**Hand-over note: visit to the school-kit customer**

The customer sells building-block sets for coding lessons. They want a wing-flapping block robot whose head senses distance by ultrasound, so that a pupil can program it to flap when a hand comes near. Volume is 10,000 a year.

**Use**
- A hand 5 to 50 cm in front of the head must be noticed.
- Both wings swing through 50 degrees, at least once a second, for 50 hours in all, in dry classrooms.
- Pupils will grab a moving wing. Whatever gives way must go back by hand.
- It stands unaided, also on a desk sloping 10 degrees.
- Pupils from ten years up build it without tools and reuse the pieces in other builds. We may deliver the electronics closed. Edges to EN 71-1.

**Limits**
- Cupboard space: 170 mm high, 200 mm wide with the wings in any position, 140 mm deep with leads plugged in.
- Mass: 200 g at most.
- Supply: the school's 5 V, 1 A USB adapters, so 5 W.

**Must fit**
- Their block system: 8.0 mm pitch; round holes 4.9 mm with counterbores 6.2 x 0.8 mm; cross axles 4.8 mm across with 1.8 mm arms.
- The micro:bit V2 controller: 51.6 x 42 mm, edge contacts for a 40-way socket at 1.27 mm.
- Its electronics also serve later builds: fourteen four-way sensor ports at 2.0 mm and four servo outputs at 2.54 mm.

**Money and shop**
- Works cost: 28 euros without the controller.
- The maker is a toy moulding shop. Its tool room holds fits to 0.01 mm at best, and the budget covers 32 moulded shapes at most. There is no labour for trimming or fitting pieces by hand.

**Design reasoning**

**What the brief comes down to**

The wings are light; hands are the real load. I estimate 4 g a wing, centred 45 mm from its hinge: 0.004 x 9.81 x 45 = 1.8 N mm. The hard limits are 1 A, 32 moulds and finger assembly. Below, heights are from the desk, and depths from the middle of the torso.

**1. One servo for two wings**

A servo at each wing root is the obvious layout. A suitable block servo (24 x 24 x 40 mm, 270 degrees, 0.15 N m peak, 0.05 N m running) takes 0.7 A stalled, so two could ask for 1.4 A from a 1 A adapter. They also cost twice as much. One servo stands between the legs and drives both wings.

**2. Turning a crank into a flap**

Wings hinged on the body would each need a link and two more pivots. Instead both hinge on a crosshead that moves up and down in the chest, and their spars rest on frame edges already there. When the crosshead sinks, the edges lever the tips up.

- The crank is a 24-tooth wheel with four pin holes 5.66 mm from its centre. Its teeth mesh with nothing here, but serve other builds.
- The link is 16 mm long. The servo turns 135 degrees each side of top centre, giving (5.66 + 16) - (15.49 - 4) = 10.2 mm of stroke.
- At the top, each spar lies on the flank frame's outer edge, 19.9 mm out from the hinge and 9.0 mm below it: 18 degrees below level.
- At the bottom, it lies on the bottom frame's edge, 4.9 mm out and 1.2 mm above the hinge. The spar's underside is 2.4 mm below its axis: atan(1.2 / 4.9) + asin(2.4 / 5.04) = 42 degrees above level.

An 8 mm crank would give 14.7 mm of stroke and, with the same top position, ask for about 68 degrees. The wing's stop at 45 degrees would jam it.

**3. Keeping the crosshead upright**

The link leans up to 21 degrees, so a universal joint connects it to the rod. One axis works; the other takes up misalignment. The crosshead's stem and the upper yoke form a 7.4 mm column sliding in a 7.6 mm sleeve, moulded into the front waist beam. A separate bearing would cost another piece. The price is lean: the column can tilt about 1.5 degrees.

That sets the length of rod and stem. Each hinge sits 8 mm beside the column and 8 mm behind it, so full lean can lift one by 0.3 mm and move it 0.2 mm inward. The wings' weight also takes up the play in hinge, universal joint and crank pin, 0.4 to 0.5 mm upward.

- Lowest reach: the bottom frame's edge is then 5.1 mm out and only 0.4 mm above the hinge, so the wing rises to atan(0.4 / 5.1) + asin(2.4 / 5.12) = 32 degrees. At the top it lies 19 degrees below level: 51 degrees in all. A rod and stem 1.2 mm longer would swing the wings 50 degrees upright and without play, but only about 41 at worst.
- Highest reach: with the column leaning sideways, the wing on the low side comes to 44 degrees from the crosshead, just short of its stop at 45. The crosshead stays 0.7 mm above the sleeve, or 0.6 mm at full lean.

**4. Force, and what lets go**

- Needed: 1.8 / 4.9 = 0.37 N at each hinge, 0.74 N for both; times 5.66 mm is 4.2 mN m before friction. The servo gives 50 mN m running.
- Stalled at mid-stroke: 150 / 5.66 = 26.5 N in the link.
- The rod and link pin end in split barbs, estimated to hold 31 N. Nearer dead centre the crank can pull harder; then the barbs release and are pushed home again.

**5. A body from one frame**

Shapes cost more than pieces here. One 5 x 7-hole frame, 55.8 x 39.8 x 7.8 mm, serves ten times: six make the torso, two the legs and two carry the electronics. Separate torso panels, legs and board brackets would each need a mould. Seven-hole beams hold the servo and waist; fifteen-hole uprights tie legs to torso. The crosshead, 23.4 mm long, dips into the bottom frame's 24.2 mm window.

**6. Board upright, as a prop**

Laid flat behind the torso, the 92 x 55.6 mm carrier would make the robot 52 + 28 + 56 = 136 mm deep before any lead bends. Standing upright on two frames that reach the desk, it props the robot from behind. Feet reach 51.7 mm ahead. With leads the depth is about 121 mm.

The controller lies parallel to the carrier, its battery socket only 0.5 mm clear, so the switch and USB socket sit toward its other side.

**7. Wing length**

A 39.8 mm spar and a panel give 178 mm at the widest, just below level. A spar two modules longer would reach 210 mm.

**8. Materials and moulds**

Each robot has 107 mouldings, over a million a year, which rules out printing. All are injection moulded.

- ABS for frames, beams, feet, guide, wing connectors, mounts, panels and head: stiff, with good colour.
- Acetal for pins, axles, crank wheel, joint and crosshead: it springs, and slides dry. A flat under each wing connector leaves the acetal spar 0.1 mm proud, so the spar rubs on the frames.
- Beams part at half height, where the core pins meet. Frames need four slides for their cross holes. Pins part along their axis, so the mould halves form the slits.
- Outer edges of frames and beams are rounded 0.25 mm.
- Friction pins touch their holes with two ribs 4.93 mm across, on walls that spring. Cross holes grip only the axle's tips, by 0.02 mm; the wing connectors, open below, grip the spar's flanks too. Both use the tool room's full accuracy.

**Bought parts and leads**

- Block servo, micro:bit V2, two 16 mm 40 kHz transducers, four 2.2 x 6.5 mm tapping screws, sockets, plugs and slide switch.
- Both boards are FR4, reflowed first; the ports and transducers are soldered afterwards. The slide switch carries 0.3 A, so it gates a transistor. A resettable fuse guards the 5 V rail. Transistor and fuse aren't in the model yet.
- A three-wire servo lead and a four-wire sensor lead run over the carrier's top edge. Neither passes a moving joint.

**Order of assembly**

1. The factory solders the boards and screws the head shut.
2. Pin posts to the servo and legs to the posts.
3. Set the servo to mid-travel. Push on axle and crank wheel; snap the link into the top hole.
4. Add the guide over the upper yoke, then the rear waist beam and bottom frame.
5. Drop in the crosshead and push the rod through until it snaps.
6. Build the torso ring and press it down.
7. Pass each finished wing through its side window onto its pivot pin; slide in the beam behind.
8. Add top frame, lock pins, uprights and feet. Plug the sensor lead into the head, then pin the head on.
9. Pin two five-hole beams behind the servo as spacers, then the board frames with carrier and controller; plug both leads into the carrier.

For service, the leads unplug and the board frames come off first. An axle pushes the collarless lock pins through.

**Check against the brief**

- Height 170 mm: met, 151.8 mm.
- Width 200 mm: met, 178 mm at the worst wing angle.
- Depth 140 mm: met, about 121 mm with the robot's own leads. The USB lead leaves upward, with 19 mm to spare for its bend.
- Mass 200 g: estimated 175 g; to be weighed.
- Swing 50 degrees: met with the column upright and no play, 18 + 42 = 60. Not shown at worst: 19 + 32 = 51 with full lean and play leaves 1 degree for play inside the servo, and a hinge 0.1 mm too high takes about 0.8 of that. The tolerances of servo, rod, stem and frames must be summed before release. The low crosshead that gives this jams near bottom centre, which the crank reaches if the link sits in a wrong hole. That stays open: a warning in the building guide won't prevent it, so the crank pin needs a stop on each side of bottom centre.
- One flap a second: 270 degrees of crank travel at the rated 500 degrees a second takes 0.54 s, so about 1.8 a second; to be tested under load.
- Hand at 5 to 50 cm: to be tested.
- 50 hours: to be tested; watch the spars and sleeve, and the crank pin and universal joint, where acetal runs on acetal.
- Grabbed wing: to be tested, near dead centre too. Just below level, a stall puts 26.5 x 19.9 / 60 = 9 N on a held tip, so the wing's own press fits may let go before the barbs. If they hold, the spar sees about 26.5 x 19.9 / 7.1 = 74 MPa at the frame's edge and bends for good, as acetal yields near 65: the barbs must release sooner, or the servo's torque be limited.
- 10 degree slope: mass centre estimated 15 mm behind the torso's middle and 65 mm up; the rear edge at 43 mm gives atan(28 / 65) = 23 degrees. To be tested.
- 5 V, 1 A: met for this build: 0.7 A stalled plus at most about 0.15 A of electronics. Later builds that stall two servos would ask for 1.4 A: still open, and needs a current limit across the outputs.
- Block system and controller fit: met by size: 8.0 mm pitch, 4.9 mm holes with 6.2 x 0.8 mm counterbores, 4.8 mm axles with 1.8 mm arms; 40 ways at 1.27 mm in a 51.8 mm slot for the 51.6 mm controller.
- Fourteen ports, four outputs: met in sockets, at 2.0 and 2.54 mm; how they share the controller's signal pins has to be worked out.
- Tool-free building: no tools after the factory's four screws; finger forces to be tested.
- EN 71-1: to be tested.
- 32 shapes: met, 28.
- 28 euros: not costed. The single servo, repeated frame and moulded sleeve serve it.

The wings rest on the frames by their weight alone, so they flap properly only with the robot upright.

design.py (build123d, millimetres) builds the pieces and their assembly, and ends with product, the parts list, where each made piece names the folder of its shop programs. Its other words: bodies: what moves as one, the first standing still; joins: how the copies of a body hold; joints: a tree, each at 0 in the pose drawn; holds_by: the pair that keeps a setting, or hand, or load; stops: copies that meet at the end of a range; loops: pins that close a linkage; followers: pushed along until they touch; cables: drawn only; order: each copy with the way it comes from, and how far; show: about six seconds of the product at work; along: threaded on before the wire is fixed; yearly: how many are made in a year; spec: the ratings, loads, sizes and flows of such a product; drives: what moves each axis. Part 1 of 2:

FILE: design.py
"""Wing-flapping block robot: a servo, a crank and a jointed rod move a crosshead on which two wings are hinged."""

from functools import cache
from math import acos, asin, cos, pi, radians, sin, tan

from build123d import *


# Studless building system: pin holes 4.9 at 8.0, cross axles 4.8 x 1.8
PITCH = 8
THICK = 7.8  # along a hole; also the width of a frame's bars
THIN = 3.9
WIDE = 7.4
HOLE, HOLE_WAIST = 4.9, 4.84  # at the mouths, and in the middle where the core pins meet
SINK, SINK_DEEP = 6.2, 0.8  # counterbore for collars and lips
DRAFT = 0.6
EDGE = 0.25
AXLE, ARM = 4.8, 1.8
AXLE_TIP, LEAD_IN = 0.5, 0.3
# A cross hole clears the flanks of an axle, and grips its four tips in a short waist: an axle goes in and comes out with about 25 N
ARM_SLOT, GRIP, GRIP_LONG = 1.84, 0.02, 2.4

# Frame
FRAME_LONG, FRAME_SHORT = 7, 5
POCKET_WIDE, POCKET_DEEP = 4.6, 2.4
POCKET_RING, POCKET_TUBE = 7.8, 6.7
WAIST_LONG, WAIST_HIGH, WAIST_RING = 4.4, 5.4, 7  # hourglass pockets between the holes of the short bars
FOOT_LONG, FOOT_HIGH = 5, 3

# Pins
PIN, SMOOTH_PIN, PIN_BORE = 4.8, 4.65, 3.1
COLLAR, COLLAR_LONG = 6, 0.8
LIP, LIP_TIP, LIP_WIDE, LIP_BACK = 5.5, 4.6, 3, 45  # LIP_BACK: the slope of the face that holds, from the axis
SLIT, SLIT_LONG = 1.8, 6.7  # a pin goes in with about 15 N and comes out with 20 to 25 N
RIB, RIB_LONG, OVER_RIBS = 0.8, 3.2, 4.93  # a friction pin touches a hole only with two ribs, on walls that spring
WINDOW_LONG = 6  # frees those walls in the middle of a long pin
# The link pin and the rod pull the wings up. Their lips and barbs are steep, and let go only at a firm pull or when a wing is forced
LINK_BACK, BARB_BACK = 70, 65
BARB, BARB_LONG, BARB_SLIT, BARB_SLIT_LONG = 5.5, 1, 2, 5
PRONG = PITCH - 0.1
BOARD_THICK = 1.6
SHORT_REACH = THIN + THICK - SINK_DEEP
BOARD_REACH, BOARD_HOLE = BOARD_THICK + THICK, HOLE
BUSH_WAIST, BUSH_FLANGE, BUSH_SLOT = 6.2, 1.2, 1

# Crank gear
TEETH, MODULE, PRESSURE_ANGLE, BACKLASH = 24, 1, 20, 0.15
GEAR_WIDE, GEAR_WEB, GEAR_RIM, GEAR_BOSS = 3.8, 2.2, 19.8, 7.4

# Universal joint
YOKE_LONG, FORK_DEEP, FORK_GAP, EAR = 11.8, 4.2, 4.8, 3.8
YOKE_SLOT, YOKE_SLOT_LONG = 0.8, 4.8
BARB_ROOM = 0.2  # behind each yoke, so that the barbs go past the fork's floor and spring out
YOKE_REACH = YOKE_LONG + BARB_ROOM
YOKE_KEY = 2.2  # between two lugs in the cross hole: a split tip goes home only with its barbs clear of the ears
TRUNNION, TRUNNION_HOLE, TRUNNION_SPAN = 2, 2.2, 6
CROSS_WIDE, CROSS_THICK = 4.55, 3
LINK = PITCH / 2 + YOKE_REACH

# Rod, crosshead and wing roots
ROD_RISE = 31.2  # from the universal joint to the wing pivots; low enough for 50 degrees of swing with full lean and play
ROD_REACH = ROD_RISE + WIDE / 2 - FORK_DEEP
CHEEK = 1.2  # the crosshead is cored out from above between two cheeks
STEM_END = ROD_RISE - YOKE_REACH  # the stem and the upper yoke are one column, which slides in the guide
STEM_GRIP, STEM_BORE = 6, (5.1, 5.4)  # the stem is keyed to the rod at its foot and clears it above
GUIDE_HOLE, GUIDE_RING, GUIDE_RISE = WIDE + 0.2, 9.6, 2.4  # the sleeve ends 0.7 under the crosshead at 135 degrees from top centre
GUIDE_LAND = 5  # the sleeve's bore is parallel where its two core pins meet, and drafted beyond
BARREL, BARREL_LONG = 7.2, 12
BELLY = AXLE / 2 - 0.1  # a flat under the barrel bares the spar's lower arm, on which the wing rocks
BEAK_REACH, BEAK_ROOT, BEAK_TIP, BEAK_WIDE = 6, 3, 1, 3  # the wing's upper stop
LEDGE_TOP, LEDGE_WIDE, LEDGE_RIB = -1.6, 6.8, 1.6  # behind the crosshead; the beaks meet it
SPAR_FROM, SPAR_LONG = 3.5, 5 * PITCH - 0.2
WING_RAISED, WING_LOWEST, WING_HIGHEST = 30, -20, 45
WING_ROLL = 14  # the panel's nose is turned down about the spar
WING_ROOT = SPAR_FROM + SPAR_LONG

# Wing panel: x along the spar from the root, y to the rear, z up
PANEL_CENTRE, PANEL_RADII, PANEL_WALL = (4, -3), (24.2, 15.2), 1.4
PANEL_LONG, PANEL_REAR, PANEL_SKIRT = 37.6, 1.1, -1.8
PANEL_CORNER, PANEL_NOTCH, PANEL_CHEEK = (29.6, -13.6), (13.5, -18.8), (7.4, -18.2)
ROOT_LONG, ROOT_FILLED = SHORT_REACH - SINK_DEEP - THIN, -13.5
TUBE_AT, SLEEVE = (11.8, -2 * PITCH), 6.4
SLEEVE_GRIP = HOLE / 2 + GRIP_LONG  # the waist of the cross hole lies before the tube
TIP_BEAM_AT = (23.8, 7.4)

# Head: z forward from the back of the shell, y up
HEAD_WIDE, HEAD_HIGH, HEAD_DEEP, HEAD_CORNER, HEAD_WALL = 47.8, 31.8, 17.4, 3, 1.2
HEAD_ROW, LEDGE_HIGH = THICK / 2, 7.3
FACE_THICK, FACE_INSET, FACE_RIM, FACE_RECESS = 1.5, 0.4, 2, 0.4
FACE_LOBE, FACE_EYE, FACE_COLLAR = 23, 16.8, 1
EYES = 23.4
SENSOR_WIDE, SENSOR_CORNER, SENSOR_AT = 44.6, 2, 15.9  # the board's front face
SENSOR_FOOT, SENSOR_TOP = -14.3, 13.3  # the room above the board lets its tongue in
TONGUE_WIDE, TONGUE_END = 13.4, 0.1 - HEAD_HIGH / 2  # carries the socket out through the wall
SENSOR_MOUTH = TONGUE_END + 0.8  # of the socket; the plug's flange stands outside the shell
SCREWS = [(-18.6, 10.8), (18.6, 10.8), (-10, -10.8), (10, -10.8)]
POST, POST_BORE, POST_FLOOR, SCREW_SEAT = 6.6, 4.6, 1.5, 10.3
BOSS, PILOT, SCREW, SCREW_LONG = 4.4, 1.7, 2.2, 6.5
CAN, CAN_HIGH, CAN_WALL, CAN_BASE, CAN_CONE, CAN_LEADS = 16, 11.6, 0.4, 2, 9, 10
CAN_LEAD, CAN_LEAD_HOLE, MESH_PITCH, MESH_WIRE = 0.7, 1, 1.2, 0.2

# Carrier: z out of the component side, y up; the sockets and the circuit
CARRIER_WIDE, CARRIER_HIGH, CARRIER_CORNER = 92, 55.6, 2.5
CARRIER_HOLES = (9 * PITCH, 6 * PITCH)
CARRIER_NOTCH = (58, 0.6)
PORT_OUTER, PORT_INNER, PORT_STEP = 42.4, 30.5, 11.1
PH_PITCH, PH_HOLE, PH_PIN, PH_PLUG = 2, 0.75, 0.5, (8.8, 3.4)  # JST PH, four ways
PH_HIGH, PH_FLOOR, PH_SIDE_AXIS, PH_SIDE_HIGH = 6, 1.6, 2.9, 5.5
HEADER_PITCH, HEADER_HOLE, HEADER_PIN, HEADER_BASE = 2.54, 1, 0.64, 2.5
HEADER_POST, CONTACT = 6, 1.4
SHORT_TAIL = 1.4  # of reflowed through-hole legs; they end inside the board, which lies flat on its frames
SERVO_PLUG_LONG, PH_PLUG_LONG = 14, 6.8
CONTACT_GRIP = 0.04  # a socket's contacts close so far on what is plugged in
MICROBIT_WIDE, MICROBIT_HIGH, MICROBIT_LIFT, MICROBIT_IN = 51.6, 42, 6, 7  # BBC micro:bit V2
EDGE_SOCKET, CONTACT_PITCH = (56, 16, 9.4), 1.27
MICROBIT_FOOT = CARRIER_HIGH / 2 - MICROBIT_HIGH
EDGE_SOCKET_AT = MICROBIT_FOOT + MICROBIT_IN - EDGE_SOCKET[1] / 2
BOARD_LOCK, BOARD_LOCK_HOLE, BOARD_LOCKS = 1.1, 1.3, [(-24.2, -22), (24.2, -22)]  # two soldered legs hold the back of the edge socket down
USB_AT, SWITCH_AT = (11, 24.5), (22, 24.3)  # both away from the controller's battery socket
SWITCH_PEG, SWITCH_PEGS = 0.9, [(-1.5, 0.33), (1.5, 0.33)]
PORTS = [(side * x, k * PORT_STEP) for side in (-1, 1) for x, rows in ((PORT_OUTER, (1.5, 0.5, -0.5, -1.5)), (PORT_INNER, (1.5, 0.5, -0.5))) for k in rows]
HEADERS = [(side * (PORT_INNER + HEADER_PITCH / 2), -1.5 * PORT_STEP) for side in (1, -1)]
CHANNELS = [(side * (PORT_INNER + k * HEADER_PITCH), -1.5 * PORT_STEP) for side in (1, -1) for k in (0, 1)]  # servo outputs S1 to S4
WING_CHANNEL = 2  # S3
SENSOR_PORT = (-PORT_INNER, 1.5 * PORT_STEP)

# Block servo, 3 x 3 x 5 modules, with pin holes through the lugs at its ends
SERVO_WIDE, SERVO_LONG, SERVO_SHAFT = 3 * PITCH - 0.2, 5 * PITCH - 0.2, 7.8
WIRE = 1.1  # of both leads

ON_FLOOR = (Align.CENTER, Align.CENTER, Align.MIN)


# Features that the pieces share


@cache
def pin_hole(length=THICK, waist=HOLE_WAIST):
    """A pin hole along z, counterbored at both ends."""
    floor = length / 2 - SINK_DEEP
    half = [(HOLE / 2, floor), (SINK / 2, floor), (SINK / 2 + 0.02, length / 2), (0, length / 2)]
    with BuildPart() as hole:
        with BuildSketch(Plane.XZ):
            Polygon(*[(r, -z) for r, z in reversed(half)], (waist / 2, 0), *half, align=None)
        revolve(axis=Axis.Z)
    return hole.part


@cache
def blind_hole(deep):
    """A pin hole that is cored from one side only: its counterbored mouth is at z = 0."""
    with BuildPart() as hole:
        Cone(HOLE / 2, HOLE_WAIST / 2, deep, align=ON_FLOOR)
        Cylinder(SINK / 2, SINK_DEEP, align=ON_FLOOR)
    return hole.part


@cache
def cross(across, arm, corner):
    with BuildSketch() as section:
        Rectangle(2 * across, arm)
        Rectangle(arm, 2 * across)
        fillet(section.vertices().sort_by_distance((0, 0, 0))[:4], corner)
        Circle(across / 2, mode=Mode.INTERSECT)
    return section.sketch


@cache
def cross_hole(length, through=False, grip=GRIP_LONG + AXLE_TIP, arm=ARM_SLOT):
    """The room of a cross hole, from its mouth at z = 0 up. It narrows to its waist: at the far end, or in the middle if it has two mouths."""
    waist, tight = ((length - GRIP_LONG) / 2, GRIP_LONG) if through else (length - grip, grip)
    tips = [(HOLE / 2, 0), ((AXLE - GRIP) / 2, waist), ((AXLE - GRIP) / 2, waist + tight), *([(HOLE / 2, length)] if through else [])]
    with BuildPart() as hole:
        with BuildSketch(Plane.XZ):
            Polygon((0, 0), *tips, (0, length), align=None)
        revolve(axis=Axis.Z)
        extrude(cross(2 * AXLE, arm, 0.32), amount=length, dir=(0, 0, 1), mode=Mode.INTERSECT)
        with BuildPart(mode=Mode.PRIVATE) as lead_in:
            extrude(cross(AXLE + 2 * LEAD_IN, ARM + 2 * LEAD_IN, 0.1), amount=LEAD_IN + 0.1, dir=(0, 0, 1), taper=45)
        add(lead_in.part)
        if through:
            with Locations((0, 0, length)):
                add(lead_in.part, rotation=(180, 0, 0))
    return hole.part


@cache
def axle(length, both_tips=True):
    """A cross axle from z = 0 up, with a lead-in at its top or at both ends."""
    with BuildPart() as shaft:
        Cylinder(AXLE / 2, length, align=ON_FLOOR)
        ends = shaft.edges().filter_by(GeomType.CIRCLE).sort_by(Axis.Z)
        chamfer(ends if both_tips else ends[-1], AXLE_TIP)
        extrude(cross(2 * AXLE, ARM, 0.3), amount=length, dir=(0, 0, 1), mode=Mode.INTERSECT)
    return shaft.part


def barbed_axle(reach):
    """A cross axle from z = 0 up, whose split tip springs out over what ends at that height."""
    crest = reach + (BARB - AXLE) / 2 / tan(radians(BARB_BACK))
    with BuildPart() as shaft:
        with BuildSketch(Plane.XZ):
            Polygon((0, 0), (AXLE / 2, 0), (AXLE / 2, reach), (BARB / 2, crest), (AXLE / 2 - LEAD_IN, reach + BARB_LONG), (0, reach + BARB_LONG), align=None)
        revolve(axis=Axis.Z)
        extrude(cross(2 * AXLE, ARM, 0.3), amount=reach + BARB_LONG, dir=(0, 0, 1), mode=Mode.INTERSECT)
        with BuildSketch(Plane.XZ):
            with Locations((0, reach)):
                SlotOverall(2 * BARB_SLIT_LONG, BARB_SLIT, rotation=90)
        extrude(amount=BARB, both=True, mode=Mode.SUBTRACT)
    return shaft.part


def pin_bore(start, meet, end):
    """The bore of a pin along z; it narrows to where its two cores meet. A blind one has start at meet."""
    narrow = PIN_BORE / 2 - max(meet - start, end - meet) * tan(radians(DRAFT))
    with BuildPart() as bore:
        with BuildSketch(Plane.XZ):
            Polygon((0, start), *([(PIN_BORE / 2, start)] if start < meet else []), (narrow, meet), (PIN_BORE / 2, end), (0, end), align=None)
        revolve(axis=Axis.Z)
    return bore.part


@cache
def ribs(long):
    with BuildPart() as pair:
        Cylinder(OVER_RIBS / 2, long, rotation=(0, 0, 90))
        Box(2 * OVER_RIBS, RIB, long, mode=Mode.INTERSECT)
    return pair.part


@cache
def prong(reach, ribbed, back=LIP_BACK):
    """One end of a pin, from z = 0 to its tip: a slit tube with two narrow lips that spring out into the far counterbore.
    A longer one has a second pair of ribs for the piece that it passes."""
    shank, passed = PIN if ribbed else SMOOTH_PIN, reach - PRONG
    seat, run = reach - SINK_DEEP, 1 / tan(radians(back))
    lip_from, crest = seat - (HOLE - shank) / 2 * run, seat + (LIP - HOLE) / 2 * run
    with BuildPart() as lips:
        with BuildSketch(Plane.XZ):
            Polygon((0, lip_from), (shank / 2, lip_from), (LIP / 2, crest), (LIP_TIP / 2, reach), (0, reach), align=None)
        revolve(axis=Axis.Z)
        Box(2 * LIP, LIP_WIDE, 2 * reach, align=ON_FLOOR, mode=Mode.INTERSECT)
    with BuildPart() as end:
        Cylinder(shank / 2, reach, align=ON_FLOOR)
        chamfer(end.edges().group_by(Axis.Z)[-1], EDGE)
        add(lips.part)
        if ribbed:
            with Locations((0, 0, seat - SINK_DEEP - RIB_LONG / 2)):
                add(ribs(RIB_LONG))
        if passed:
            with Locations((0, 0, passed / 2)):
                add(ribs(min(passed, RIB_LONG)))
        with BuildSketch(Plane.XZ):
            with Locations((0, reach)):
                SlotOverall(2 * SLIT_LONG, SLIT, rotation=90)
            if passed > WINDOW_LONG:
                with Locations((0, passed / 2)):
                    SlotOverall(WINDOW_LONG, SLIT, rotation=90)
        extrude(amount=LIP, both=True, mode=Mode.SUBTRACT)
    return end.part


def drafted(outline, thick, edge=EDGE):
    """A slab about z = 0 that draws from its middle plane."""
    with BuildPart() as slab:
        extrude(outline, amount=thick / 2, dir=(0, 0, 1), taper=DRAFT)
        if edge:
            fillet(slab.edges().group_by(Axis.Z)[-1], edge)
        mirror(about=Plane.XY)
    return slab.part


def slot(holes):
    with BuildSketch() as outline:
        SlotCenterToCenter((holes - 1) * PITCH, WIDE)
    return outline.sketch


# Frames and beams


@cache
def side_hole():
    """A pin hole across a frame's bar, with the outside toward +x."""
    lean = THICK / 2 * tan(radians(DRAFT))
    with BuildPart() as hole:
        # The counterbore in the window is open to one face
        with BuildSketch(Plane.YZ):
            Circle(SINK / 2)
            Polygon((-SINK / 2, 0), (SINK / 2, 0), (SINK / 2 + lean, THICK / 2), (-SINK / 2 - lean, THICK / 2), align=None)
        extrude(amount=-THICK / 2)
        split(bisect_by=Plane((SINK_DEEP - THICK / 2, 0, 0), z_dir=(-THICK / 2, 0, lean)))
        with Locations((THICK / 2, 0, 0)):
            add(blind_hole(THICK), rotation=(0, -90, 0))
    return hole.part


def make_frame():
    long, short = (FRAME_LONG - 1) * PITCH, (FRAME_SHORT - 1) * PITCH
    with BuildSketch() as outline:
        RectangleRounded(long + THICK, short + THICK, THICK / 2)
    with BuildPart() as pocket:  # cores the bar on both sides of a cross hole
        with BuildSketch(Plane.XY.offset(THICK / 2)):
            Rectangle(1.5 * PITCH, POCKET_WIDE)
            with GridLocations(2 * PITCH, 0, 2, 1):
                Circle(POCKET_RING / 2, mode=Mode.SUBTRACT)
        extrude(amount=-POCKET_DEEP)
        Cylinder(POCKET_TUBE / 2, THICK, rotation=(90, 0, 0), mode=Mode.SUBTRACT)
        mirror(about=Plane.XY)
    with BuildPart() as waist:
        with BuildSketch(Plane.YZ.offset(THICK / 2)):
            Rectangle(WAIST_LONG, WAIST_HIGH)
            with GridLocations(PITCH, 0, 2, 1):
                Circle(WAIST_RING / 2, mode=Mode.SUBTRACT)
        extrude(amount=-POCKET_DEEP)
    with BuildPart() as frame:
        add(drafted(outline.sketch, THICK))
        with BuildSketch(Plane.XY.offset(THICK / 2)):
            Rectangle(long - THICK + 0.16, short - THICK + 0.16)
        extrude(amount=THICK, dir=(0, 0, -1), taper=DRAFT, mode=Mode.SUBTRACT)
        with GridLocations(2 * PITCH, short, 4, 2):
            add(pin_hole(), mode=Mode.SUBTRACT)
        with GridLocations(2 * PITCH, short, 3, 2):
            add(pocket.part, mode=Mode.SUBTRACT)
        with PolarLocations(0, 2):
            with Locations(*[Location((k * 2 * PITCH, short / 2, 0), 90) for k in (-1, 0, 1)], *[(long / 2, k * PITCH) for k in (-1, 0, 1)]):
                add(side_hole(), mode=Mode.SUBTRACT)
            with Locations((long / 2, 0)), GridLocations(0, PITCH, 1, 2):
                add(waist.part, mode=Mode.SUBTRACT)
    return frame.part


def beam(holes):
    with BuildPart() as bar:
        add(drafted(slot(holes), THICK))
        with GridLocations(PITCH, 0, holes, 1):
            add(pin_hole(), mode=Mode.SUBTRACT)
    return bar.part


def make_upright():
    return beam(15)


def make_beam_7():
    return beam(7)


def make_beam_5():
    return beam(5)


def make_foot():
    with BuildSketch() as outline:
        with Locations(((FOOT_LONG - 1) * PITCH / 2, 0)):
            add(slot(FOOT_LONG))
        with Locations((0, (FOOT_HIGH - 1) * PITCH / 2)):
            add(slot(FOOT_HIGH), rotation=90)
        fillet(outline.vertices().sort_by_distance((WIDE / 2, WIDE / 2, 0))[0], 1)
    with BuildPart() as foot:
        add(drafted(outline.sketch, THICK))
        with Locations(*[(k * PITCH, 0) for k in range(FOOT_LONG)], *[(0, k * PITCH) for k in range(1, FOOT_HIGH)]):
            add(pin_hole(), mode=Mode.SUBTRACT)
    return foot.part


def make_guide():
    # The front waist beam. In place of its middle hole it has a sleeve, in which the crosshead's stem and the upper yoke slide
    low, high, lean = -THICK / 2, THICK / 2 + GUIDE_RISE, tan(radians(DRAFT))
    bore, ring = GUIDE_HOLE / 2, GUIDE_RING / 2
    lower, upper = (bore + (deep - GUIDE_LAND / 2) * lean for deep in (-low, high))
    with BuildPart() as guide:
        add(drafted(slot(7), THICK))
        with BuildSketch(Plane.XZ):
            Polygon((0, low), (ring + low * lean, low), (ring, 0), (ring - high * lean, high), (0, high), align=None)
        revolve(axis=Axis.Z)
        with GridLocations(4 * PITCH, 0, 2, 1), GridLocations(PITCH, 0, 3, 1):
            add(pin_hole(), mode=Mode.SUBTRACT)
        with BuildSketch(Plane.XZ):
            Polygon((0, low), (lower + LEAD_IN, low), (lower, low + LEAD_IN), (bore, -GUIDE_LAND / 2), (bore, GUIDE_LAND / 2),
                    (upper, high - LEAD_IN), (upper + LEAD_IN, high), (0, high), align=None)
        revolve(axis=Axis.Z, mode=Mode.SUBTRACT)
    return guide.part


def make_wing_mount():
    with BuildPart() as mount:
        add(drafted(slot(3), THIN))
        Hole(HOLE / 2)
        with Locations(Location((PITCH, 0, -THIN / 2), -WING_ROLL), (-PITCH, 0, -THIN / 2)):  # the spar's hole is clocked
            add(cross_hole(THIN, through=True), mode=Mode.SUBTRACT)
    return mount.part


# Pins and axles, all along z


def collared_pin(reach):
    with BuildPart() as pin:
        Cylinder(COLLAR / 2, 2 * COLLAR_LONG)
        add(prong(reach, True))
        add(prong(PRONG, True), rotation=(180, 0, 0))
        add(pin_bore(-PRONG, (reach - PRONG) / 2, reach), mode=Mode.SUBTRACT)
    return pin.part


def make_pin():
    return collared_pin(PRONG)


def make_long_pin():
    return collared_pin(PITCH + PRONG)


def headed_pin(reach):
    with BuildPart() as pin:
        with Locations((0, 0, -COLLAR_LONG)):
            Cylinder(COLLAR / 2, COLLAR_LONG, align=ON_FLOOR)
        add(prong(reach, True))
        add(pin_bore(-COLLAR_LONG, reach / 2, reach), mode=Mode.SUBTRACT)
    return pin.part


def make_lock_pin():
    # It has no collar: it goes in from outside once the torso is closed, and any axle pushes it on through and out into the waist
    with BuildPart() as pin:
        add(prong(PRONG, True))
        add(prong(PRONG, True), rotation=(180, 0, 0))
        add(pin_bore(-PRONG, 0, PRONG), mode=Mode.SUBTRACT)
    return pin.part


def make_short_pin():
    return headed_pin(SHORT_REACH)


def make_board_pin():
    # Its head bears on the component side of the carrier
    return headed_pin(BOARD_REACH)


def axle_pin(end, shaft):
    with BuildPart() as pin:
        Cylinder(COLLAR / 2, COLLAR_LONG, align=ON_FLOOR)
        add(end)
        with Locations((0, 0, 1.2 * COLLAR_LONG)):
            Cylinder(PIN_BORE / 2, PRONG, align=ON_FLOOR, mode=Mode.SUBTRACT)
        add(shaft, rotation=(180, 0, 0))
    return pin.part


def make_pivot_pin():
    return axle_pin(prong(PRONG, False), axle(PRONG, False))


def make_link_pin():
    # Its ribs keep the universal joint turned as it is set
    return axle_pin(prong(PRONG, True, LINK_BACK), barbed_axle(YOKE_REACH - FORK_DEEP))


def make_bush_pin():
    with BuildPart() as pin:
        with Locations((0, 0, -THICK / 2)):
            Cylinder(BUSH_WAIST / 2, THICK)
            with Locations((0, 0, (THICK - BUSH_FLANGE) / 2), (0, 0, (BUSH_FLANGE - THICK) / 2)):
                Cylinder(WIDE / 2, BUSH_FLANGE)
            fillet(pin.edges().filter_by(GeomType.CIRCLE).filter_by(lambda e: e.radius > BUSH_WAIST / 2 + 0.1), EDGE)
            Box(BUSH_SLOT, 2 * WIDE, THICK - 3 * BUSH_FLANGE, mode=Mode.SUBTRACT)
        Cylinder(COLLAR / 2, COLLAR_LONG, align=ON_FLOOR)
        add(prong(PITCH + PRONG, True))
        with Locations((0, 0, -THICK)):
            add(cross_hole(THICK - BUSH_FLANGE), mode=Mode.SUBTRACT)
        add(pin_bore(COLLAR_LONG / 2, COLLAR_LONG / 2, PITCH + PRONG), mode=Mode.SUBTRACT)
    return pin.part


def make_short_axle():
    return axle(2 * PITCH - 0.2)


def make_spar():
    return axle(SPAR_LONG)


def make_rod():
    with BuildPart() as rod:
        add(barbed_axle(ROD_REACH))
        Cylinder(COLLAR / 2, COLLAR_LONG, align=ON_FLOOR)
    return rod.part


# Crank, link and crosshead


def make_crank_gear():
    pitch_r = MODULE * TEETH / 2
    base_r, root_r, tip_r = pitch_r * cos(radians(PRESSURE_ANGLE)), pitch_r - 1.25 * MODULE, pitch_r + 0.9 * MODULE

    def involute(r):
        return tan(acos(base_r / r)) - acos(base_r / r)

    def flank(r, tooth, side):
        half = (pi * MODULE / 2 - BACKLASH) / (2 * pitch_r) + involute(pitch_r) - involute(max(r, base_r))
        angle = tooth * 2 * pi / TEETH + side * half
        return r * cos(angle), r * sin(angle)

    with BuildSketch() as clover:
        with GridLocations(PITCH, PITCH, 2, 2):
            Circle(GEAR_BOSS / 2)
        Rectangle(PITCH + 2, PITCH + 2)
    with BuildPart() as gear:
        with BuildSketch():
            with BuildLine():
                for k in range(TEETH):
                    for side in (-1, 1):
                        Line(flank(root_r, k, side), flank(base_r, k, side))
                        ThreePointArc(flank(base_r, k, side), flank(pitch_r, k, side), flank(tip_r, k, side))
                    Line(flank(tip_r, k, -1), flank(tip_r, k, 1))
                    Line(flank(root_r, k, 1), flank(root_r, k + 1, -1))
            make_face()
        extrude(amount=GEAR_WIDE / 2, both=True)
        Hole(GEAR_RIM / 2)
        Cylinder(GEAR_RIM / 2, GEAR_WEB)
        extrude(clover.sketch, amount=THICK / 2, both=True)
        with GridLocations(PITCH, PITCH, 2, 2):
            add(pin_hole(), mode=Mode.SUBTRACT)
        with Locations((0, 0, -THICK / 2)):
            add(cross_hole(THICK, through=True), mode=Mode.SUBTRACT)
    return gear.part


def make_pin_connector():
    # Its pin, along z, is the crank pin; its hole, along x, takes the link
    with BuildPart() as connector:
        Cylinder(WIDE / 2, THICK, rotation=(0, 90, 0))
        Cylinder(COLLAR / 2, PITCH / 2 + COLLAR_LONG, align=ON_FLOOR)
        with Locations((0, 0, PITCH / 2)):
            add(prong(PRONG, False))
            Cylinder(PIN_BORE / 2, PRONG, align=ON_FLOOR, mode=Mode.SUBTRACT)
        add(pin_hole(), rotation=(0, 90, 0), mode=Mode.SUBTRACT)
    return connector.part


def make_yoke():
    # The joint's centre is the origin; the ears stand on x
    with BuildPart() as yoke:
        with BuildSketch(Plane.YZ):
            with Locations((0, -(YOKE_LONG + FORK_DEEP) / 2)):
                Rectangle(2 * WIDE, YOKE_LONG - FORK_DEEP)
            with Locations((0, -FORK_DEEP / 2)):
                Rectangle(EAR, FORK_DEEP)
            Circle(EAR / 2)
            Circle(TRUNNION_HOLE / 2, mode=Mode.SUBTRACT)
        extrude(amount=WIDE, both=True)
        Cylinder(WIDE / 2, 3 * YOKE_LONG, mode=Mode.INTERSECT)
        chamfer(yoke.edges().group_by(Axis.Z)[0], LEAD_IN)
        with Locations((0, 0, -FORK_DEEP)):
            Box(FORK_GAP, WIDE, YOKE_LONG, align=ON_FLOOR, mode=Mode.SUBTRACT)
        with Locations((0, 0, -YOKE_LONG)):
            add(cross_hole(YOKE_LONG - FORK_DEEP), mode=Mode.SUBTRACT)
            Box(2 * WIDE, YOKE_SLOT, YOKE_SLOT_LONG, align=ON_FLOOR, mode=Mode.SUBTRACT)
        with BuildSketch(Plane.XY.offset(-FORK_DEEP)):
            Circle(SINK / 2)
            Rectangle(YOKE_KEY, WIDE, mode=Mode.SUBTRACT)
        extrude(amount=YOKE_LONG - FORK_DEEP - YOKE_SLOT_LONG, dir=(0, 0, -1))
    return yoke.part


def make_joint_cross():
    with BuildPart() as trunnions:  # bevelled on the side that enters the fork; the side that pulls is square
        with BuildSketch(Plane.YZ):
            Polygon((-TRUNNION_SPAN / 2, TRUNNION), (-TRUNNION_SPAN / 2, 0), (-FORK_GAP / 2, -TRUNNION / 2), (FORK_GAP / 2, -TRUNNION / 2),
                    (TRUNNION_SPAN / 2, 0), (TRUNNION_SPAN / 2, TRUNNION), align=None)
        extrude(amount=TRUNNION, both=True)
        Cylinder(TRUNNION / 2, 2 * TRUNNION_SPAN, rotation=(90, 0, 0), mode=Mode.INTERSECT)
    with BuildPart() as block:
        Box(CROSS_WIDE, CROSS_WIDE, CROSS_THICK)
        fillet(block.edges().filter_by(Axis.Z), 0.5)
        with Locations(Rot(0, 0, 0), Rot(0, 0, 90) * Rot(180, 0, 0)):
            add(trunnions.part)
    return block.part


def make_crosshead():
    # The rod's head lies in the counterbore, and its barbs hold the upper yoke under the stem
    ledge_end = PITCH + BEAK_WIDE / 2
    with BuildPart() as stem:
        with Locations((0, 0, -STEM_END)):
            Cylinder(WIDE / 2, STEM_END, align=ON_FLOOR)
        chamfer(stem.edges().group_by(Axis.Z)[0], LEAD_IN)
    with BuildPart() as pockets:
        with BuildSketch(Plane.XZ):
            Rectangle(3 * PITCH, WIDE, align=(Align.CENTER, Align.MIN))
            with GridLocations(2 * PITCH, 0, 2, 1):
                Circle(SLEEVE / 2, mode=Mode.SUBTRACT)
        extrude(amount=THICK / 2 - CHEEK, both=True)
        Cylinder(WIDE / 2, 2 * WIDE, mode=Mode.SUBTRACT)
    with BuildPart() as head:
        extrude(Plane.XZ * slot(3), amount=THICK / 2, both=True)
        fillet(head.edges().group_by(Axis.Y)[0] + head.edges().group_by(Axis.Y)[-1], EDGE)
        add(pockets.part, mode=Mode.SUBTRACT)
        add(stem.part)
        with Locations((0, 0, -WIDE / 2)):
            Box(LEDGE_WIDE, ledge_end, LEDGE_TOP + WIDE / 2, align=(Align.CENTER, Align.MIN, Align.MIN))
        with BuildSketch(Plane.YZ):
            Polygon((THICK / 2, LEDGE_TOP), (ledge_end, LEDGE_TOP), (THICK / 2, -LEDGE_TOP), align=None)
        extrude(amount=LEDGE_RIB / 2, both=True)
        with Locations((0, 0, WIDE / 2 - SINK_DEEP)):
            Cone(SINK / 2, SINK / 2 + 0.02, SINK_DEEP, align=ON_FLOOR, mode=Mode.SUBTRACT)
        with Locations((0, 0, -STEM_END)):
            add(cross_hole(STEM_GRIP, through=True), mode=Mode.SUBTRACT)
        with Locations((0, 0, STEM_GRIP - STEM_END)):
            Cone(STEM_BORE[0] / 2, STEM_BORE[1] / 2, STEM_END + WIDE / 2 - STEM_GRIP, align=ON_FLOOR, mode=Mode.SUBTRACT)
        with Locations((0, THICK / 2, 0)), GridLocations(2 * PITCH, 0, 2, 1):
            add(cross_hole(THICK, through=True), rotation=(90, 0, 0), mode=Mode.SUBTRACT)
    return head.part


# Wings


def make_wing_connector():
    # The barrel is open below and springs, so it grips the flanks of the spar's other three arms
    with BuildSketch() as ring:
        Circle(WIDE / 2)
    with BuildSketch() as beak:  # lies flat on the crosshead's ledge when the wing is at its highest
        with Locations(Rot(0, 0, -WING_HIGHEST)):
            Polygon((0, LEDGE_TOP), (0, LEDGE_TOP + BEAK_ROOT), (-BEAK_REACH, LEDGE_TOP + BEAK_TIP), (-BEAK_REACH, LEDGE_TOP), align=None)
    with BuildPart() as connector:
        Cylinder(BARREL / 2, BARREL_LONG, rotation=(0, 90, 0), align=ON_FLOOR)
        fillet(connector.edges().group_by(Axis.X)[-1], EDGE)
        split(bisect_by=Plane.XY.offset(-BELLY))
        add(drafted(ring.sketch, THICK, 0), rotation=(90, 0, 0))
        add(drafted(beak.sketch, BEAK_WIDE, 0), rotation=(90, 0, 0))
        add(pin_hole(), rotation=(90, 0, 0), mode=Mode.SUBTRACT)
        with Locations((BARREL_LONG, 0, 0)):
            add(cross_hole(BARREL_LONG - SPAR_FROM, grip=BARREL_LONG - SPAR_FROM - AXLE_TIP, arm=ARM - GRIP), rotation=(0, -90, 0), mode=Mode.SUBTRACT)
        with Locations((SPAR_FROM, 0, 0)):
            Box(BARREL_LONG, ARM_SLOT, BARREL, align=(Align.MIN, Align.CENTER, Align.MAX), mode=Mode.SUBTRACT)
    return connector.part


@cache
def panel_vault(inset):
    """All that lies under the panel's elliptical skin, or so far inside it."""
    with BuildPart() as vault:
        with BuildSketch(Plane.YZ):
            with Locations(PANEL_CENTRE):
                Ellipse(PANEL_RADII[0] - inset, PANEL_RADII[1] - inset)
        extrude(amount=2 * PANEL_LONG, both=True)
    return vault.part


@cache
def make_left_panel():
    nose = PANEL_CENTRE[0] - PANEL_RADII[0] - 1
    with BuildSketch(Plane.XY.offset(PANEL_SKIRT)) as plan:
        Polygon((0, nose), (PANEL_CHEEK[0], nose), PANEL_CHEEK, PANEL_NOTCH, PANEL_CORNER, (PANEL_LONG, PANEL_REAR), (0, PANEL_REAR), align=None)
        fillet(plan.vertices().sort_by(Axis.X)[-1], 1.2)
        fillet(plan.vertices().sort_by_distance((*PANEL_CORNER, 0))[0], 6)
    lean = tan(radians(DRAFT))
    with BuildPart() as tip_beam:
        with BuildSketch(Plane.XZ):
            with Locations(TIP_BEAM_AT):
                add(slot(2))
        extrude(amount=THICK / 2, both=True)
        with Locations((TIP_BEAM_AT[0], PANEL_REAR, TIP_BEAM_AT[1])):
            Box(PITCH + WIDE, THICK, THICK, align=(Align.CENTER, Align.MAX, Align.MIN))
        split(bisect_by=Plane((0, 0.1 - THICK / 2, TIP_BEAM_AT[1]), z_dir=(0, 1, lean)))
    with BuildPart() as root_block:
        with BuildSketch(Plane.YZ):
            with Locations((-1.5 * PITCH, 0)):
                add(slot(2))
            with Locations((ROOT_FILLED, 0)):
                Rectangle(WIDE, PITCH, align=(Align.MAX, Align.MIN))
        extrude(amount=PITCH)
        split(bisect_by=Plane((ROOT_LONG, 0, 0), z_dir=(-1, 0, lean)))
    with BuildPart() as panel:
        extrude(plan.sketch, amount=2 * PANEL_RADII[1])
        add(panel_vault(PANEL_WALL), mode=Mode.SUBTRACT)
        add(root_block.part)
        with BuildSketch(Plane.YZ):
            with Locations((TUBE_AT[1], 0)):
                Circle(SLEEVE / 2)
                Rectangle(SLEEVE, PITCH, align=(Align.CENTER, Align.MIN))
        extrude(amount=TUBE_AT[0])
        with Locations((*TUBE_AT, -THICK / 2)):
            Cone(WIDE / 2 - 0.05, WIDE / 2 + 0.8, 2 * THICK, align=ON_FLOOR)
        add(tip_beam.part)
        add(panel_vault(0), mode=Mode.INTERSECT)
        with Locations(TUBE_AT):
            add(pin_hole(), mode=Mode.SUBTRACT)
        with Locations((*TUBE_AT, THICK / 2 - SINK_DEEP)):
            Cone(SINK / 2, SINK / 2 + 0.1, THICK, align=ON_FLOOR, mode=Mode.SUBTRACT)
        with Locations((0, -PITCH, 0)):
            Cone(HOLE / 2, HOLE_WAIST / 2, ROOT_LONG + 0.2, rotation=(0, 90, 0), align=ON_FLOOR, mode=Mode.SUBTRACT)
        with Locations((0, TUBE_AT[1], 0)):
            add(cross_hole(TUBE_AT[0], grip=SLEEVE_GRIP), rotation=(0, 90, 0), mode=Mode.SUBTRACT)
        with Locations((TIP_BEAM_AT[0], 0, TIP_BEAM_AT[1])), GridLocations(PITCH, 0, 2, 1):
            with Locations((0, THICK / 2, 0)):
                add(blind_hole(THICK), rotation=(90, 0, 0), mode=Mode.SUBTRACT)
    return panel.part


def make_right_panel():
    with BuildPart() as panel:
        add(make_left_panel().mirror(Plane.YZ))
    return panel.part


# Head

HEAD_HOLES = [  # where each hole enters the shell, and the way it points
    *[((k * PITCH, HEAD_HIGH / 2), (0, -1)) for k in (-1.5, -0.5, 0.5, 1.5)],
    *[((side * HEAD_WIDE / 2, k * PITCH), (-side, 0)) for side in (-1, 1) for k in (-0.5, 0.5)],
    *[((k * PITCH, -HEAD_HIGH / 2), (0, 1)) for k in (-2, 2)],
]
LOBES = [(0, FACE_LOBE), (-EYES / 2, FACE_EYE), (EYES / 2, FACE_EYE)]
BOARD_SEAT = SENSOR_AT - BOARD_THICK
SOCKET_WINDOW = (TONGUE_WIDE + 0.4, HEAD_WALL + 0.3, BOARD_THICK + PH_SIDE_HIGH + 0.4)  # in the underside
SOCKET_WINDOW_FROM = BOARD_SEAT - PH_SIDE_HIGH - 0.2


@cache
def head_room():
    """The inside of the shell, with its ledges and posts left standing."""
    ledge = THICK - SINK_DEEP
    with BuildPart() as room:
        with BuildSketch(Plane.XY.offset(HEAD_DEEP)):
            RectangleRounded(HEAD_WIDE - 2 * HEAD_WALL, HEAD_HIGH - 2 * HEAD_WALL, HEAD_CORNER - HEAD_WALL)
        extrude(amount=HEAD_DEEP - HEAD_WALL, dir=(0, 0, -1), taper=DRAFT)
        with BuildSketch():
            with Locations((0, HEAD_HIGH / 2)):
                Rectangle(4 * PITCH, 2 * ledge)
            with Locations((0, 0.5)), GridLocations(HEAD_WIDE, 0, 2, 1):
                Rectangle(2 * ledge, 2 * PITCH)
            with Locations((0, -HEAD_HIGH / 2)), GridLocations(3.75 * PITCH, 0, 2, 1):
                Rectangle(PITCH + 1, 2 * ledge)
        extrude(amount=LEDGE_HIGH, taper=DRAFT, mode=Mode.SUBTRACT)
        for x, y in SCREWS:
            with BuildSketch():
                with Locations((x + (POST if abs(x) > HEAD_WIDE / 3 else 0) * (x / abs(x)) / 2, y + POST * (y / abs(y)) / 2)):
                    RectangleRounded(POST * (2 if abs(x) > HEAD_WIDE / 3 else 1) + 0.3, 2 * POST + 0.3, POST / 2 - 0.5)
            extrude(amount=BOARD_SEAT, taper=DRAFT, mode=Mode.SUBTRACT)
        with Locations(*[(x, y, SCREW_SEAT + POST_FLOOR) for x, y in SCREWS]):
            Cylinder(POST_BORE / 2, BOARD_SEAT - SCREW_SEAT - POST_FLOOR, align=ON_FLOOR)
    return room.part


def make_head_shell():
    with BuildPart() as shell:
        with BuildSketch(Plane.XY.offset(HEAD_DEEP)):
            RectangleRounded(HEAD_WIDE, HEAD_HIGH, HEAD_CORNER)
        extrude(amount=HEAD_DEEP, dir=(0, 0, -1), taper=DRAFT)
        fillet(shell.edges().group_by(Axis.Z)[0], 0.5)
        add(head_room(), mode=Mode.SUBTRACT)
        for place, way in HEAD_HOLES:
            with Locations(Plane((*place, HEAD_ROW), z_dir=(*way, 0))):
                add(blind_hole(THICK), mode=Mode.SUBTRACT)
        with Locations(*SCREWS):
            Cone(POST_BORE / 2 + 0.1, POST_BORE / 2 - 0.05, SCREW_SEAT, align=ON_FLOOR, mode=Mode.SUBTRACT)
            Hole(SCREW / 2 + 0.1)
        with Locations((0, -HEAD_HIGH / 2, SOCKET_WINDOW_FROM)):
            Box(*SOCKET_WINDOW, align=(Align.CENTER, Align.MIN, Align.MIN), mode=Mode.SUBTRACT)
    return shell.part


def make_face_plate():
    # z = 0 lies on the rim of the shell
    boss_long = HEAD_DEEP - SCREW_SEAT - POST_FLOOR
    with BuildPart() as plate:
        with BuildSketch():
            RectangleRounded(HEAD_WIDE - 2 * FACE_INSET, HEAD_HIGH - 2 * FACE_INSET, HEAD_CORNER - FACE_INSET)
        extrude(amount=FACE_THICK, taper=DRAFT)
        fillet(plate.edges().group_by(Axis.Z)[-1], 0.4)
        with BuildSketch(Plane.XY.offset(FACE_THICK)):
            RectangleRounded(HEAD_WIDE - 2 * (FACE_INSET + FACE_RIM), HEAD_HIGH - 2 * (FACE_INSET + FACE_RIM), 1)
        extrude(amount=FACE_RECESS, dir=(0, 0, -1), taper=45, mode=Mode.SUBTRACT)
        for x, d in LOBES:  # a collar round the opening holds the board down
            with Locations((x, 0, SENSOR_AT - HEAD_DEEP)):
                Cone(d / 2 + FACE_COLLAR, d / 2 + FACE_COLLAR + 0.05, HEAD_DEEP - SENSOR_AT, align=ON_FLOOR)
        with Locations(*[(x, y, -boss_long) for x, y in SCREWS]):
            Cone(BOSS / 2 - 0.1, BOSS / 2, boss_long, align=ON_FLOOR)
            Cone(PILOT / 2, PILOT / 2 - 0.06, boss_long, align=ON_FLOOR, mode=Mode.SUBTRACT)
        for x, d in LOBES:
            with Locations((x, 0)):
                Cone(d / 2 - 0.03, d / 2 + 0.03, 2 * FACE_THICK, mode=Mode.SUBTRACT)
    return plate.part


@cache
def sensor_outline():
    with BuildSketch() as outline:
        with Locations((0, SENSOR_FOOT)):
            RectangleRounded(SENSOR_WIDE, SENSOR_TOP - SENSOR_FOOT, SENSOR_CORNER, align=(Align.CENTER, Align.MIN))
        with Locations((0, TONGUE_END)):
            Rectangle(TONGUE_WIDE, PITCH, align=(Align.CENTER, Align.MIN))
        for x, y in SCREWS:
            corner = POST_BORE * (x / abs(x)) if abs(x) > HEAD_WIDE / 3 else 0
            with Locations((x + corner / 2, y + POST_BORE * (y / abs(y)))):
                RectangleRounded(POST_BORE + abs(corner), 3 * POST_BORE, POST_BORE / 2 - 0.3, mode=Mode.SUBTRACT)
    return outline.sketch


def make_sensor_board():
    # Its chips and its socket face the back of the head
    with BuildPart() as board:
        extrude(sensor_outline(), amount=BOARD_THICK, dir=(0, 0, 1))
        with GridLocations(EYES, CAN_LEADS, 2, 2):
            Hole(CAN_LEAD_HOLE / 2)
    return board.part


def make_transducer():
    mouth, cone = CAN / 2 - 2 * CAN_WALL, CAN_CONE / 2
    with BuildPart() as can:
        with BuildSketch(Plane.XZ):
            Polygon((0, 0), (CAN / 2, 0), (CAN / 2, CAN_HIGH - CAN_WALL), (CAN / 2 - CAN_WALL, CAN_HIGH), (mouth, CAN_HIGH), (mouth, CAN_HIGH - CAN_WALL),
                    (CAN / 2 - CAN_WALL, CAN_HIGH - CAN_WALL), (CAN / 2 - CAN_WALL, CAN_BASE), (cone, CAN_BASE), (cone, 5), (1, 5), (cone, 7), (cone, 7.3), (0, 6), align=None)
        revolve(axis=Axis.Z)
        with Locations((0, 0, -2 * BOARD_THICK)), GridLocations(0, CAN_LEADS, 1, 2):
            Cylinder(CAN_LEAD / 2, 2 * BOARD_THICK, align=ON_FLOOR)
    return can.part


def make_transducer_mesh():
    inside = CAN / 2 - CAN_WALL
    with BuildPart() as mesh:
        with BuildSketch(Plane.XY.offset(CAN_HIGH - CAN_WALL)):
            Circle(CAN)
            Circle(inside - CAN_WALL, mode=Mode.SUBTRACT)
            with Locations(Rot(0, 0, 45), Rot(0, 0, -45)), GridLocations(MESH_PITCH, 0, int(2 * inside / MESH_PITCH), 1):
                Rectangle(MESH_WIRE, CAN)
            Circle(inside, mode=Mode.INTERSECT)
        extrude(amount=-MESH_WIRE)
    return mesh.part


def make_transducer_liner():
    inside, top = CAN / 2 - CAN_WALL, CAN_HIGH - CAN_WALL - MESH_WIRE
    with BuildPart() as liner:
        with BuildSketch(Plane.XZ):
            Polygon((CAN_CONE / 2, CAN_BASE), (inside, CAN_BASE), (inside, top), (inside - CAN_WALL, top), (inside - CAN_WALL, CAN_BASE + CAN_WALL), (CAN_CONE / 2, CAN_BASE + CAN_WALL), align=None)
        revolve(axis=Axis.Z)
    return liner.part


def make_screw():
    with BuildPart() as screw:
        with BuildSketch(Plane.XZ):
            Polygon((0, -SCREW_LONG), (0.2, -SCREW_LONG), (SCREW / 2, -4.7), (SCREW / 2, 0), (2.1, 0), (2.1, 1.1), (1.4, 1.8), (0, 1.8), align=None)
        revolve(axis=Axis.Z)
        with Locations((0, 0, 1.8)), PolarLocations(0, 2, angular_range=180):
            Box(2.2, 0.5, 2, mode=Mode.SUBTRACT)
    return screw.part


# Carrier, controller, sockets and plugs: each stands on its board at z = 0. The sockets' contacts are one solid with their housings


@cache
def carrier_outline():
    with BuildSketch() as outline:
        RectangleRounded(CARRIER_WIDE, CARRIER_HIGH, CARRIER_CORNER)
        with Locations((0, CARRIER_HIGH / 2 + 2 - CARRIER_NOTCH[1])):
            RectangleRounded(CARRIER_NOTCH[0], 4, 1.5, mode=Mode.SUBTRACT)
    return outline.sketch


def make_carrier():
    with BuildPart() as board:
        extrude(carrier_outline(), amount=BOARD_THICK, dir=(0, 0, 1))
        with GridLocations(*CARRIER_HOLES, 2, 2):
            Hole(BOARD_HOLE / 2)
        with Locations(*PORTS), GridLocations(0, PH_PITCH, 1, 4):
            Hole(PH_HOLE / 2)
        with Locations(*CHANNELS), GridLocations(0, HEADER_PITCH, 1, 3):
            Hole(HEADER_HOLE / 2)
        with Locations(*BOARD_LOCKS):
            Hole(BOARD_LOCK_HOLE / 2)
        with Locations(Location(SWITCH_AT)), Locations(*SWITCH_PEGS):
            Hole(SWITCH_PEG / 2)
    return board.part


def make_port():
    with BuildPart() as port:
        with Locations((0, -0.55, 0)):
            Box(9.9, 4.5, PH_HIGH, align=ON_FLOOR)
            with Locations((0, 0, PH_FLOOR)):
                Box(*PH_PLUG, PH_HIGH, align=ON_FLOOR, mode=Mode.SUBTRACT)
            with Locations((0, 2, PH_FLOOR)):
                Box(5, 2, PH_HIGH, align=ON_FLOOR, mode=Mode.SUBTRACT)  # keyway
        with Locations((0, 0, -3.4)), GridLocations(PH_PITCH, 0, 4, 1):
            Box(PH_PIN, PH_PIN, 8.6, align=ON_FLOOR)
    return port.part


def make_sensor_port():
    # Side entry; its mouth is at y = 0, toward -y
    with BuildPart() as port:
        Box(11.9, 7.6, PH_SIDE_HIGH, align=(Align.CENTER, Align.MIN, Align.MIN))
        with Locations((0, 0, PH_SIDE_AXIS)):
            Box(PH_PLUG[0], 2 * (PH_HIGH - PH_FLOOR), PH_PLUG[1], mode=Mode.SUBTRACT)
            with Locations((0, 0, 2)):
                Box(5, 2 * (PH_HIGH - PH_FLOOR), 2, mode=Mode.SUBTRACT)  # keyway
        with Locations((0, 8.3, 0)), GridLocations(PH_PITCH, 0, 4, 1):
            Box(PH_PIN, 1.6, 0.3, align=ON_FLOOR)
    return port.part


def make_plug():
    with BuildPart() as plug:
        Box(PH_PLUG[0] + CONTACT_GRIP, PH_PLUG[1] + CONTACT_GRIP, PH_PLUG_LONG, align=ON_FLOOR)
        with Locations((0, PH_PLUG[1] / 2, 0)):
            Box(4.8, 1, PH_PLUG_LONG, align=ON_FLOOR)  # key
        with Locations((0, 0, PH_PLUG_LONG - 1)):
            Box(PH_PLUG[0] + 1, PH_PLUG[1], 1, align=ON_FLOOR)
        with Locations((0, 0.55, 0)), GridLocations(PH_PITCH, 0, 4, 1):
            Box(PH_PIN, PH_PIN, 4, align=ON_FLOOR, mode=Mode.SUBTRACT)
    return plug.part


def make_header():
    with BuildPart() as header:
        Box(2 * HEADER_PITCH, 3 * HEADER_PITCH, HEADER_BASE, align=ON_FLOOR)
        with GridLocations(HEADER_PITCH, HEADER_PITCH, 2, 3):
            Box(HEADER_PIN, HEADER_PIN, HEADER_BASE, align=ON_FLOOR, mode=Mode.SUBTRACT)
    return header.part


def make_header_pin():
    with BuildPart() as pin:
        with Locations((0, 0, -SHORT_TAIL)):
            Box(HEADER_PIN, HEADER_PIN, SHORT_TAIL + HEADER_BASE + HEADER_POST, align=ON_FLOOR)
        chamfer(pin.edges().filter_by(Plane.XY), 0.15)
    return pin.part


def make_servo_plug():
    with BuildPart() as plug:
        Box(HEADER_PITCH, 3 * HEADER_PITCH, SERVO_PLUG_LONG, align=ON_FLOOR)
        chamfer(plug.edges().filter_by(Axis.Z).group_by(Axis.X)[0], 0.5)
        with GridLocations(0, HEADER_PITCH, 1, 3):
            Box(CONTACT, CONTACT, SERVO_PLUG_LONG, align=ON_FLOOR, mode=Mode.SUBTRACT)
    return plug.part


def make_servo_contact():
    with BuildPart() as contact:
        Box(CONTACT, CONTACT, SERVO_PLUG_LONG, align=ON_FLOOR)
        Box(HEADER_PIN - CONTACT_GRIP, HEADER_PIN - CONTACT_GRIP, HEADER_POST + 0.5, align=ON_FLOOR, mode=Mode.SUBTRACT)
    return contact.part

def make_edge_socket():
    with BuildPart() as socket:
        Box(*EDGE_SOCKET, align=ON_FLOOR)
        chamfer(socket.edges().filter_by(Axis.X).group_by(Axis.Z)[-1], 0.6)
        with Locations((0, EDGE_SOCKET[1] / 2, MICROBIT_LIFT + BOARD_THICK / 2)):
            Box(MICROBIT_WIDE + 0.2, 2 * MICROBIT_IN, BOARD_THICK - CONTACT_GRIP, mode=Mode.SUBTRACT)
        with Locations((0, EDGE_SOCKET[1] / 2 + 1, 0)), GridLocations(CONTACT_PITCH, 0, 40, 1):
            Box(0.4, 2.4, 0.3, align=ON_FLOOR)
        with Locations(*[(x, y - EDGE_SOCKET_AT, -SHORT_TAIL) for x, y in BOARD_LOCKS]):
            Cylinder(BOARD_LOCK / 2, SHORT_TAIL, align=ON_FLOOR)
    return socket.part


def make_usb_socket():
    # USB micro-B, mouth toward +y
    with BuildPart() as socket:
        with Locations((0, 0.85, 0)):
            Box(7.5, 5, 2.5, align=ON_FLOOR)
        chamfer(socket.edges().filter_by(Axis.Y).group_by(Axis.Z)[0], 0.6)
        with Locations((0, 3.35, 1.35)):
            Box(6.9, 7, 1.7, mode=Mode.SUBTRACT)
        with Locations((0, 1.2, 1.6)):
            Box(5, 3, 0.6)
    return socket.part


def make_switch():
    with BuildPart() as switch:
        with Locations((0, 0.3, 0)):
            Box(6.7, 2.6, 1.5, align=ON_FLOOR)
        with Locations((-0.75, 3, 0.3)):
            Box(1.3, 3, 1, align=ON_FLOOR)
        with Locations(*[(x, y, -0.6) for x, y in SWITCH_PEGS]):
            Cylinder(SWITCH_PEG / 2 - 0.05, 0.6, align=ON_FLOOR)
    return switch.part


RINGS = [(x, MICROBIT_IN + 2.4) for x in (-21.6, -11.4, 0, 11.4, 21.6)]
RING_HOLE, PLATING = 3.6, 0.1


def make_microbit_contacts():
    with BuildPart() as gold:
        with BuildSketch(Plane.XY.offset(BOARD_THICK)):
            with Locations((0, 3.5)):
                Rectangle(MICROBIT_WIDE - 4, 5)
            with Locations(*RINGS):
                Circle(2.3)
                Rectangle(3, 5, align=(Align.CENTER, Align.MAX))
                Circle(RING_HOLE / 2, mode=Mode.SUBTRACT)
        extrude(amount=-PLATING)
    return gold.part


def make_microbit():
    # Edge contacts at y = 0, lamps and buttons on top
    with BuildPart() as board:
        with BuildSketch():
            RectangleRounded(MICROBIT_WIDE, MICROBIT_HIGH, 3, align=(Align.CENTER, Align.MIN))
            with Locations(*RINGS):
                Circle(RING_HOLE / 2, mode=Mode.SUBTRACT)
        extrude(amount=BOARD_THICK)
        add(make_microbit_contacts(), mode=Mode.SUBTRACT)
        with Locations((0, 23, BOARD_THICK)):
            with GridLocations(4, 4, 5, 5):
                Box(0.9, 1.7, 0.6, align=ON_FLOOR)
            with GridLocations(40, 0, 2, 1):
                Box(6, 6, 2.5, align=ON_FLOOR)
                Cylinder(1.7, 4, align=ON_FLOOR)
        for x, y, wide, high, thick in ((0, 39.5, 7.5, 5, 2.6), (-10, 38.5, 4.5, 4.5, 2.5), (0, 22, 10, 10, 3), (14, 30, 7, 7, 1), (-15, 25, 5, 5, 1), (18, 16, 2, 2, 1)):
            with Locations((x, y, -thick)):  # USB, reset, speaker, processor, interface chip, motion sensor
                Box(wide, high, thick, align=ON_FLOOR)
    return board.part


def make_microbit_socket():
    # The battery socket, behind button A
    with BuildPart() as socket:
        with Locations((-19.5, MICROBIT_HIGH - 3, -5.5)):
            Box(7.9, 6, 5.5, align=ON_FLOOR)
            with Locations((0, 3, 1)):
                Box(4.8, 9, 3.5, align=ON_FLOOR, mode=Mode.SUBTRACT)
    return socket.part


# Servo: the output lies on z, its face at z = 0, the case behind it


def make_servo():
    # Three shells. At each end the middle one has two ears and the rear one a lug, all with standard pin holes right through
    gap = PITCH - WIDE / 2 - THICK / 2
    with BuildPart() as lugs:  # what is open at one end, about the row of its holes; z = 0 at half depth
        Box(2 * PITCH - THICK, PITCH, 2 * PITCH - THICK)
        with Locations((0, 0, THICK / 2 - PITCH)):
            Box(SERVO_WIDE, PITCH, gap, align=ON_FLOOR)
        with Locations((0, 0, -PITCH)):
            with GridLocations(SERVO_WIDE, 0, 2, 1):
                Box(PITCH, PITCH, THICK)
            with GridLocations(PITCH, 0, 2, 1):
                add(pin_hole())
        with GridLocations(2 * PITCH, 0, 2, 1):
            add(pin_hole(), rotation=(0, 90, 0))
    with BuildPart() as case:
        with Locations((0, PITCH, -SERVO_WIDE / 2)):
            Box(SERVO_WIDE, SERVO_LONG, SERVO_WIDE)
            fillet(case.edges().filter_by(Axis.Z), 0.8)
        with BuildSketch(Plane.XY.offset(-THICK), Plane.XY.offset(THICK - SERVO_WIDE)):  # seams
            with Locations((0, PITCH)):
                Rectangle(2 * SERVO_WIDE, 2 * SERVO_LONG)
                RectangleRounded(SERVO_WIDE - 0.4, SERVO_LONG - 0.4, 0.6, mode=Mode.SUBTRACT)
        extrude(amount=0.15, both=True, mode=Mode.SUBTRACT)
        Cylinder(SERVO_SHAFT / 2 + 0.05, 2 * (PITCH + 2), mode=Mode.SUBTRACT)
        with Locations((0, PITCH, -SERVO_WIDE / 2)), GridLocations(0, 4 * PITCH, 1, 2):
            add(lugs.part, mode=Mode.SUBTRACT)
        with Locations((SERVO_WIDE / 2, PITCH, -2.5 * PITCH)):  # the lead's grommet
            Box(2, 6, 3)
    return case.part


def make_servo_output():
    with BuildPart() as output:
        with Locations((0, 0, -PITCH - 2)):
            Cylinder(SERVO_SHAFT / 2, PITCH + 2, align=ON_FLOOR)
        add(cross_hole(THICK), rotation=(180, 0, 0), mode=Mode.SUBTRACT)
    return output.part


# Places. The grid is counted in modules: x across, y to the rear, level up from the lowest row of holes

X, Y, Z = Vector(1, 0, 0), Vector(0, 1, 0), Vector(0, 0, 1)
SIDES = (1, -1)  # the robot's left, then its right


def grid(x, y, level):
    return Vector(x * PITCH, y * PITCH, THICK / 2 + level * PITCH)


def place(point, z_dir, x_dir):
    return Plane(point, x_dir=x_dir, z_dir=z_dir).location


def pin_at(point, way):
    return place(point, way, Y if abs(way.X) > 0.5 else X)


CRANK_AT = grid(0, 0, 3)
CRANK_PIN_AT = grid(-0.5, -1, 3.5)
LEAN = asin(PITCH / 2 / LINK)
ALONG_LINK = Vector(sin(LEAN), 0, cos(LEAN))
JOINT_AT = CRANK_PIN_AT + ALONG_LINK * LINK
CROSSHEAD_AT = JOINT_AT + Z * ROD_RISE
PIVOT_AT = {side: CROSSHEAD_AT + Vector(side * PITCH, PITCH, 0) for side in SIDES}
ALONG_SPAR = {side: Vector(side * cos(radians(WING_RAISED)), 0, sin(radians(WING_RAISED))) for side in SIDES}
WING = {side: place(PIVOT_AT[side], ALONG_SPAR[side].cross(Y) * side, ALONG_SPAR[side] * side) for side in SIDES}
PANEL = {side: WING[side] * Pos(side * WING_ROOT, 0, 0) * Rot(WING_ROLL, 0, 0) for side in SIDES}
GUIDE_AT = grid(0, -1, 7)
SERVO = place(CRANK_AT + Y * (PITCH - THICK / 2), -Y, X)
HEAD = place(grid(0, 1, 16.5) + Y * HEAD_ROW, -Y, X)
SENSOR = HEAD * Pos(0, 0, SENSOR_AT) * Rot(0, 180, 0)
CARRIER = place(grid(0, 5, 3) + Y * THICK / 2, Y, -X)
ON_CARRIER = CARRIER * Pos(0, 0, BOARD_THICK)
MICROBIT = ON_CARRIER * Pos(0, MICROBIT_FOOT, MICROBIT_LIFT)
PORT_PLACES = [ON_CARRIER * Location((x, y, 0), 90 if x > 0 else -90) for x, y in PORTS]
SENSOR_SOCKET = SENSOR * Pos(0, SENSOR_MOUTH, BOARD_THICK)
HEAD_PLUG = SENSOR_SOCKET * Pos(0, PH_HIGH - PH_FLOOR, PH_SIDE_AXIS) * Rot(90, 0, 0)
CARRIER_PLUG = PORT_PLACES[PORTS.index(SENSOR_PORT)] * Pos(0, -0.55, PH_FLOOR)
SERVO_PLUG = ON_CARRIER * Pos(*CHANNELS[WING_CHANNEL], HEADER_BASE)

FRAMES = {
    "chest": place(grid(0, -3, 11), Y, X),
    "back": place(grid(0, 3, 11), Y, X),
    "top": place(grid(0, 0, 14), -Z, Y),
    "bottom": place(grid(0, 0, 8), Z, Y),
    **{("flank", s): place(grid(3 * s, 0, 11), -X * s, Z) for s in SIDES},
    **{("leg", s): place(grid(3 * s, 0, 3), X, Z) for s in SIDES},
    **{("rack", s): place(grid(2.5 * s, 5, 3), Y, Z) for s in SIDES},
}
BEAMS_7 = {
    **{("post", s): place(grid(2 * s, 2, 3), X, Z) for s in SIDES},
    "waist": place(grid(0, 1, 7), Z, X),
    "spine": place(grid(0, 1, 9), Z, X),
}
BEAMS_5 = {"breast": place(grid(0, -2, 9), Y, X), **{("spacer", s): place(grid(0.5 * s, 4, 4), Y, Z) for s in SIDES}}
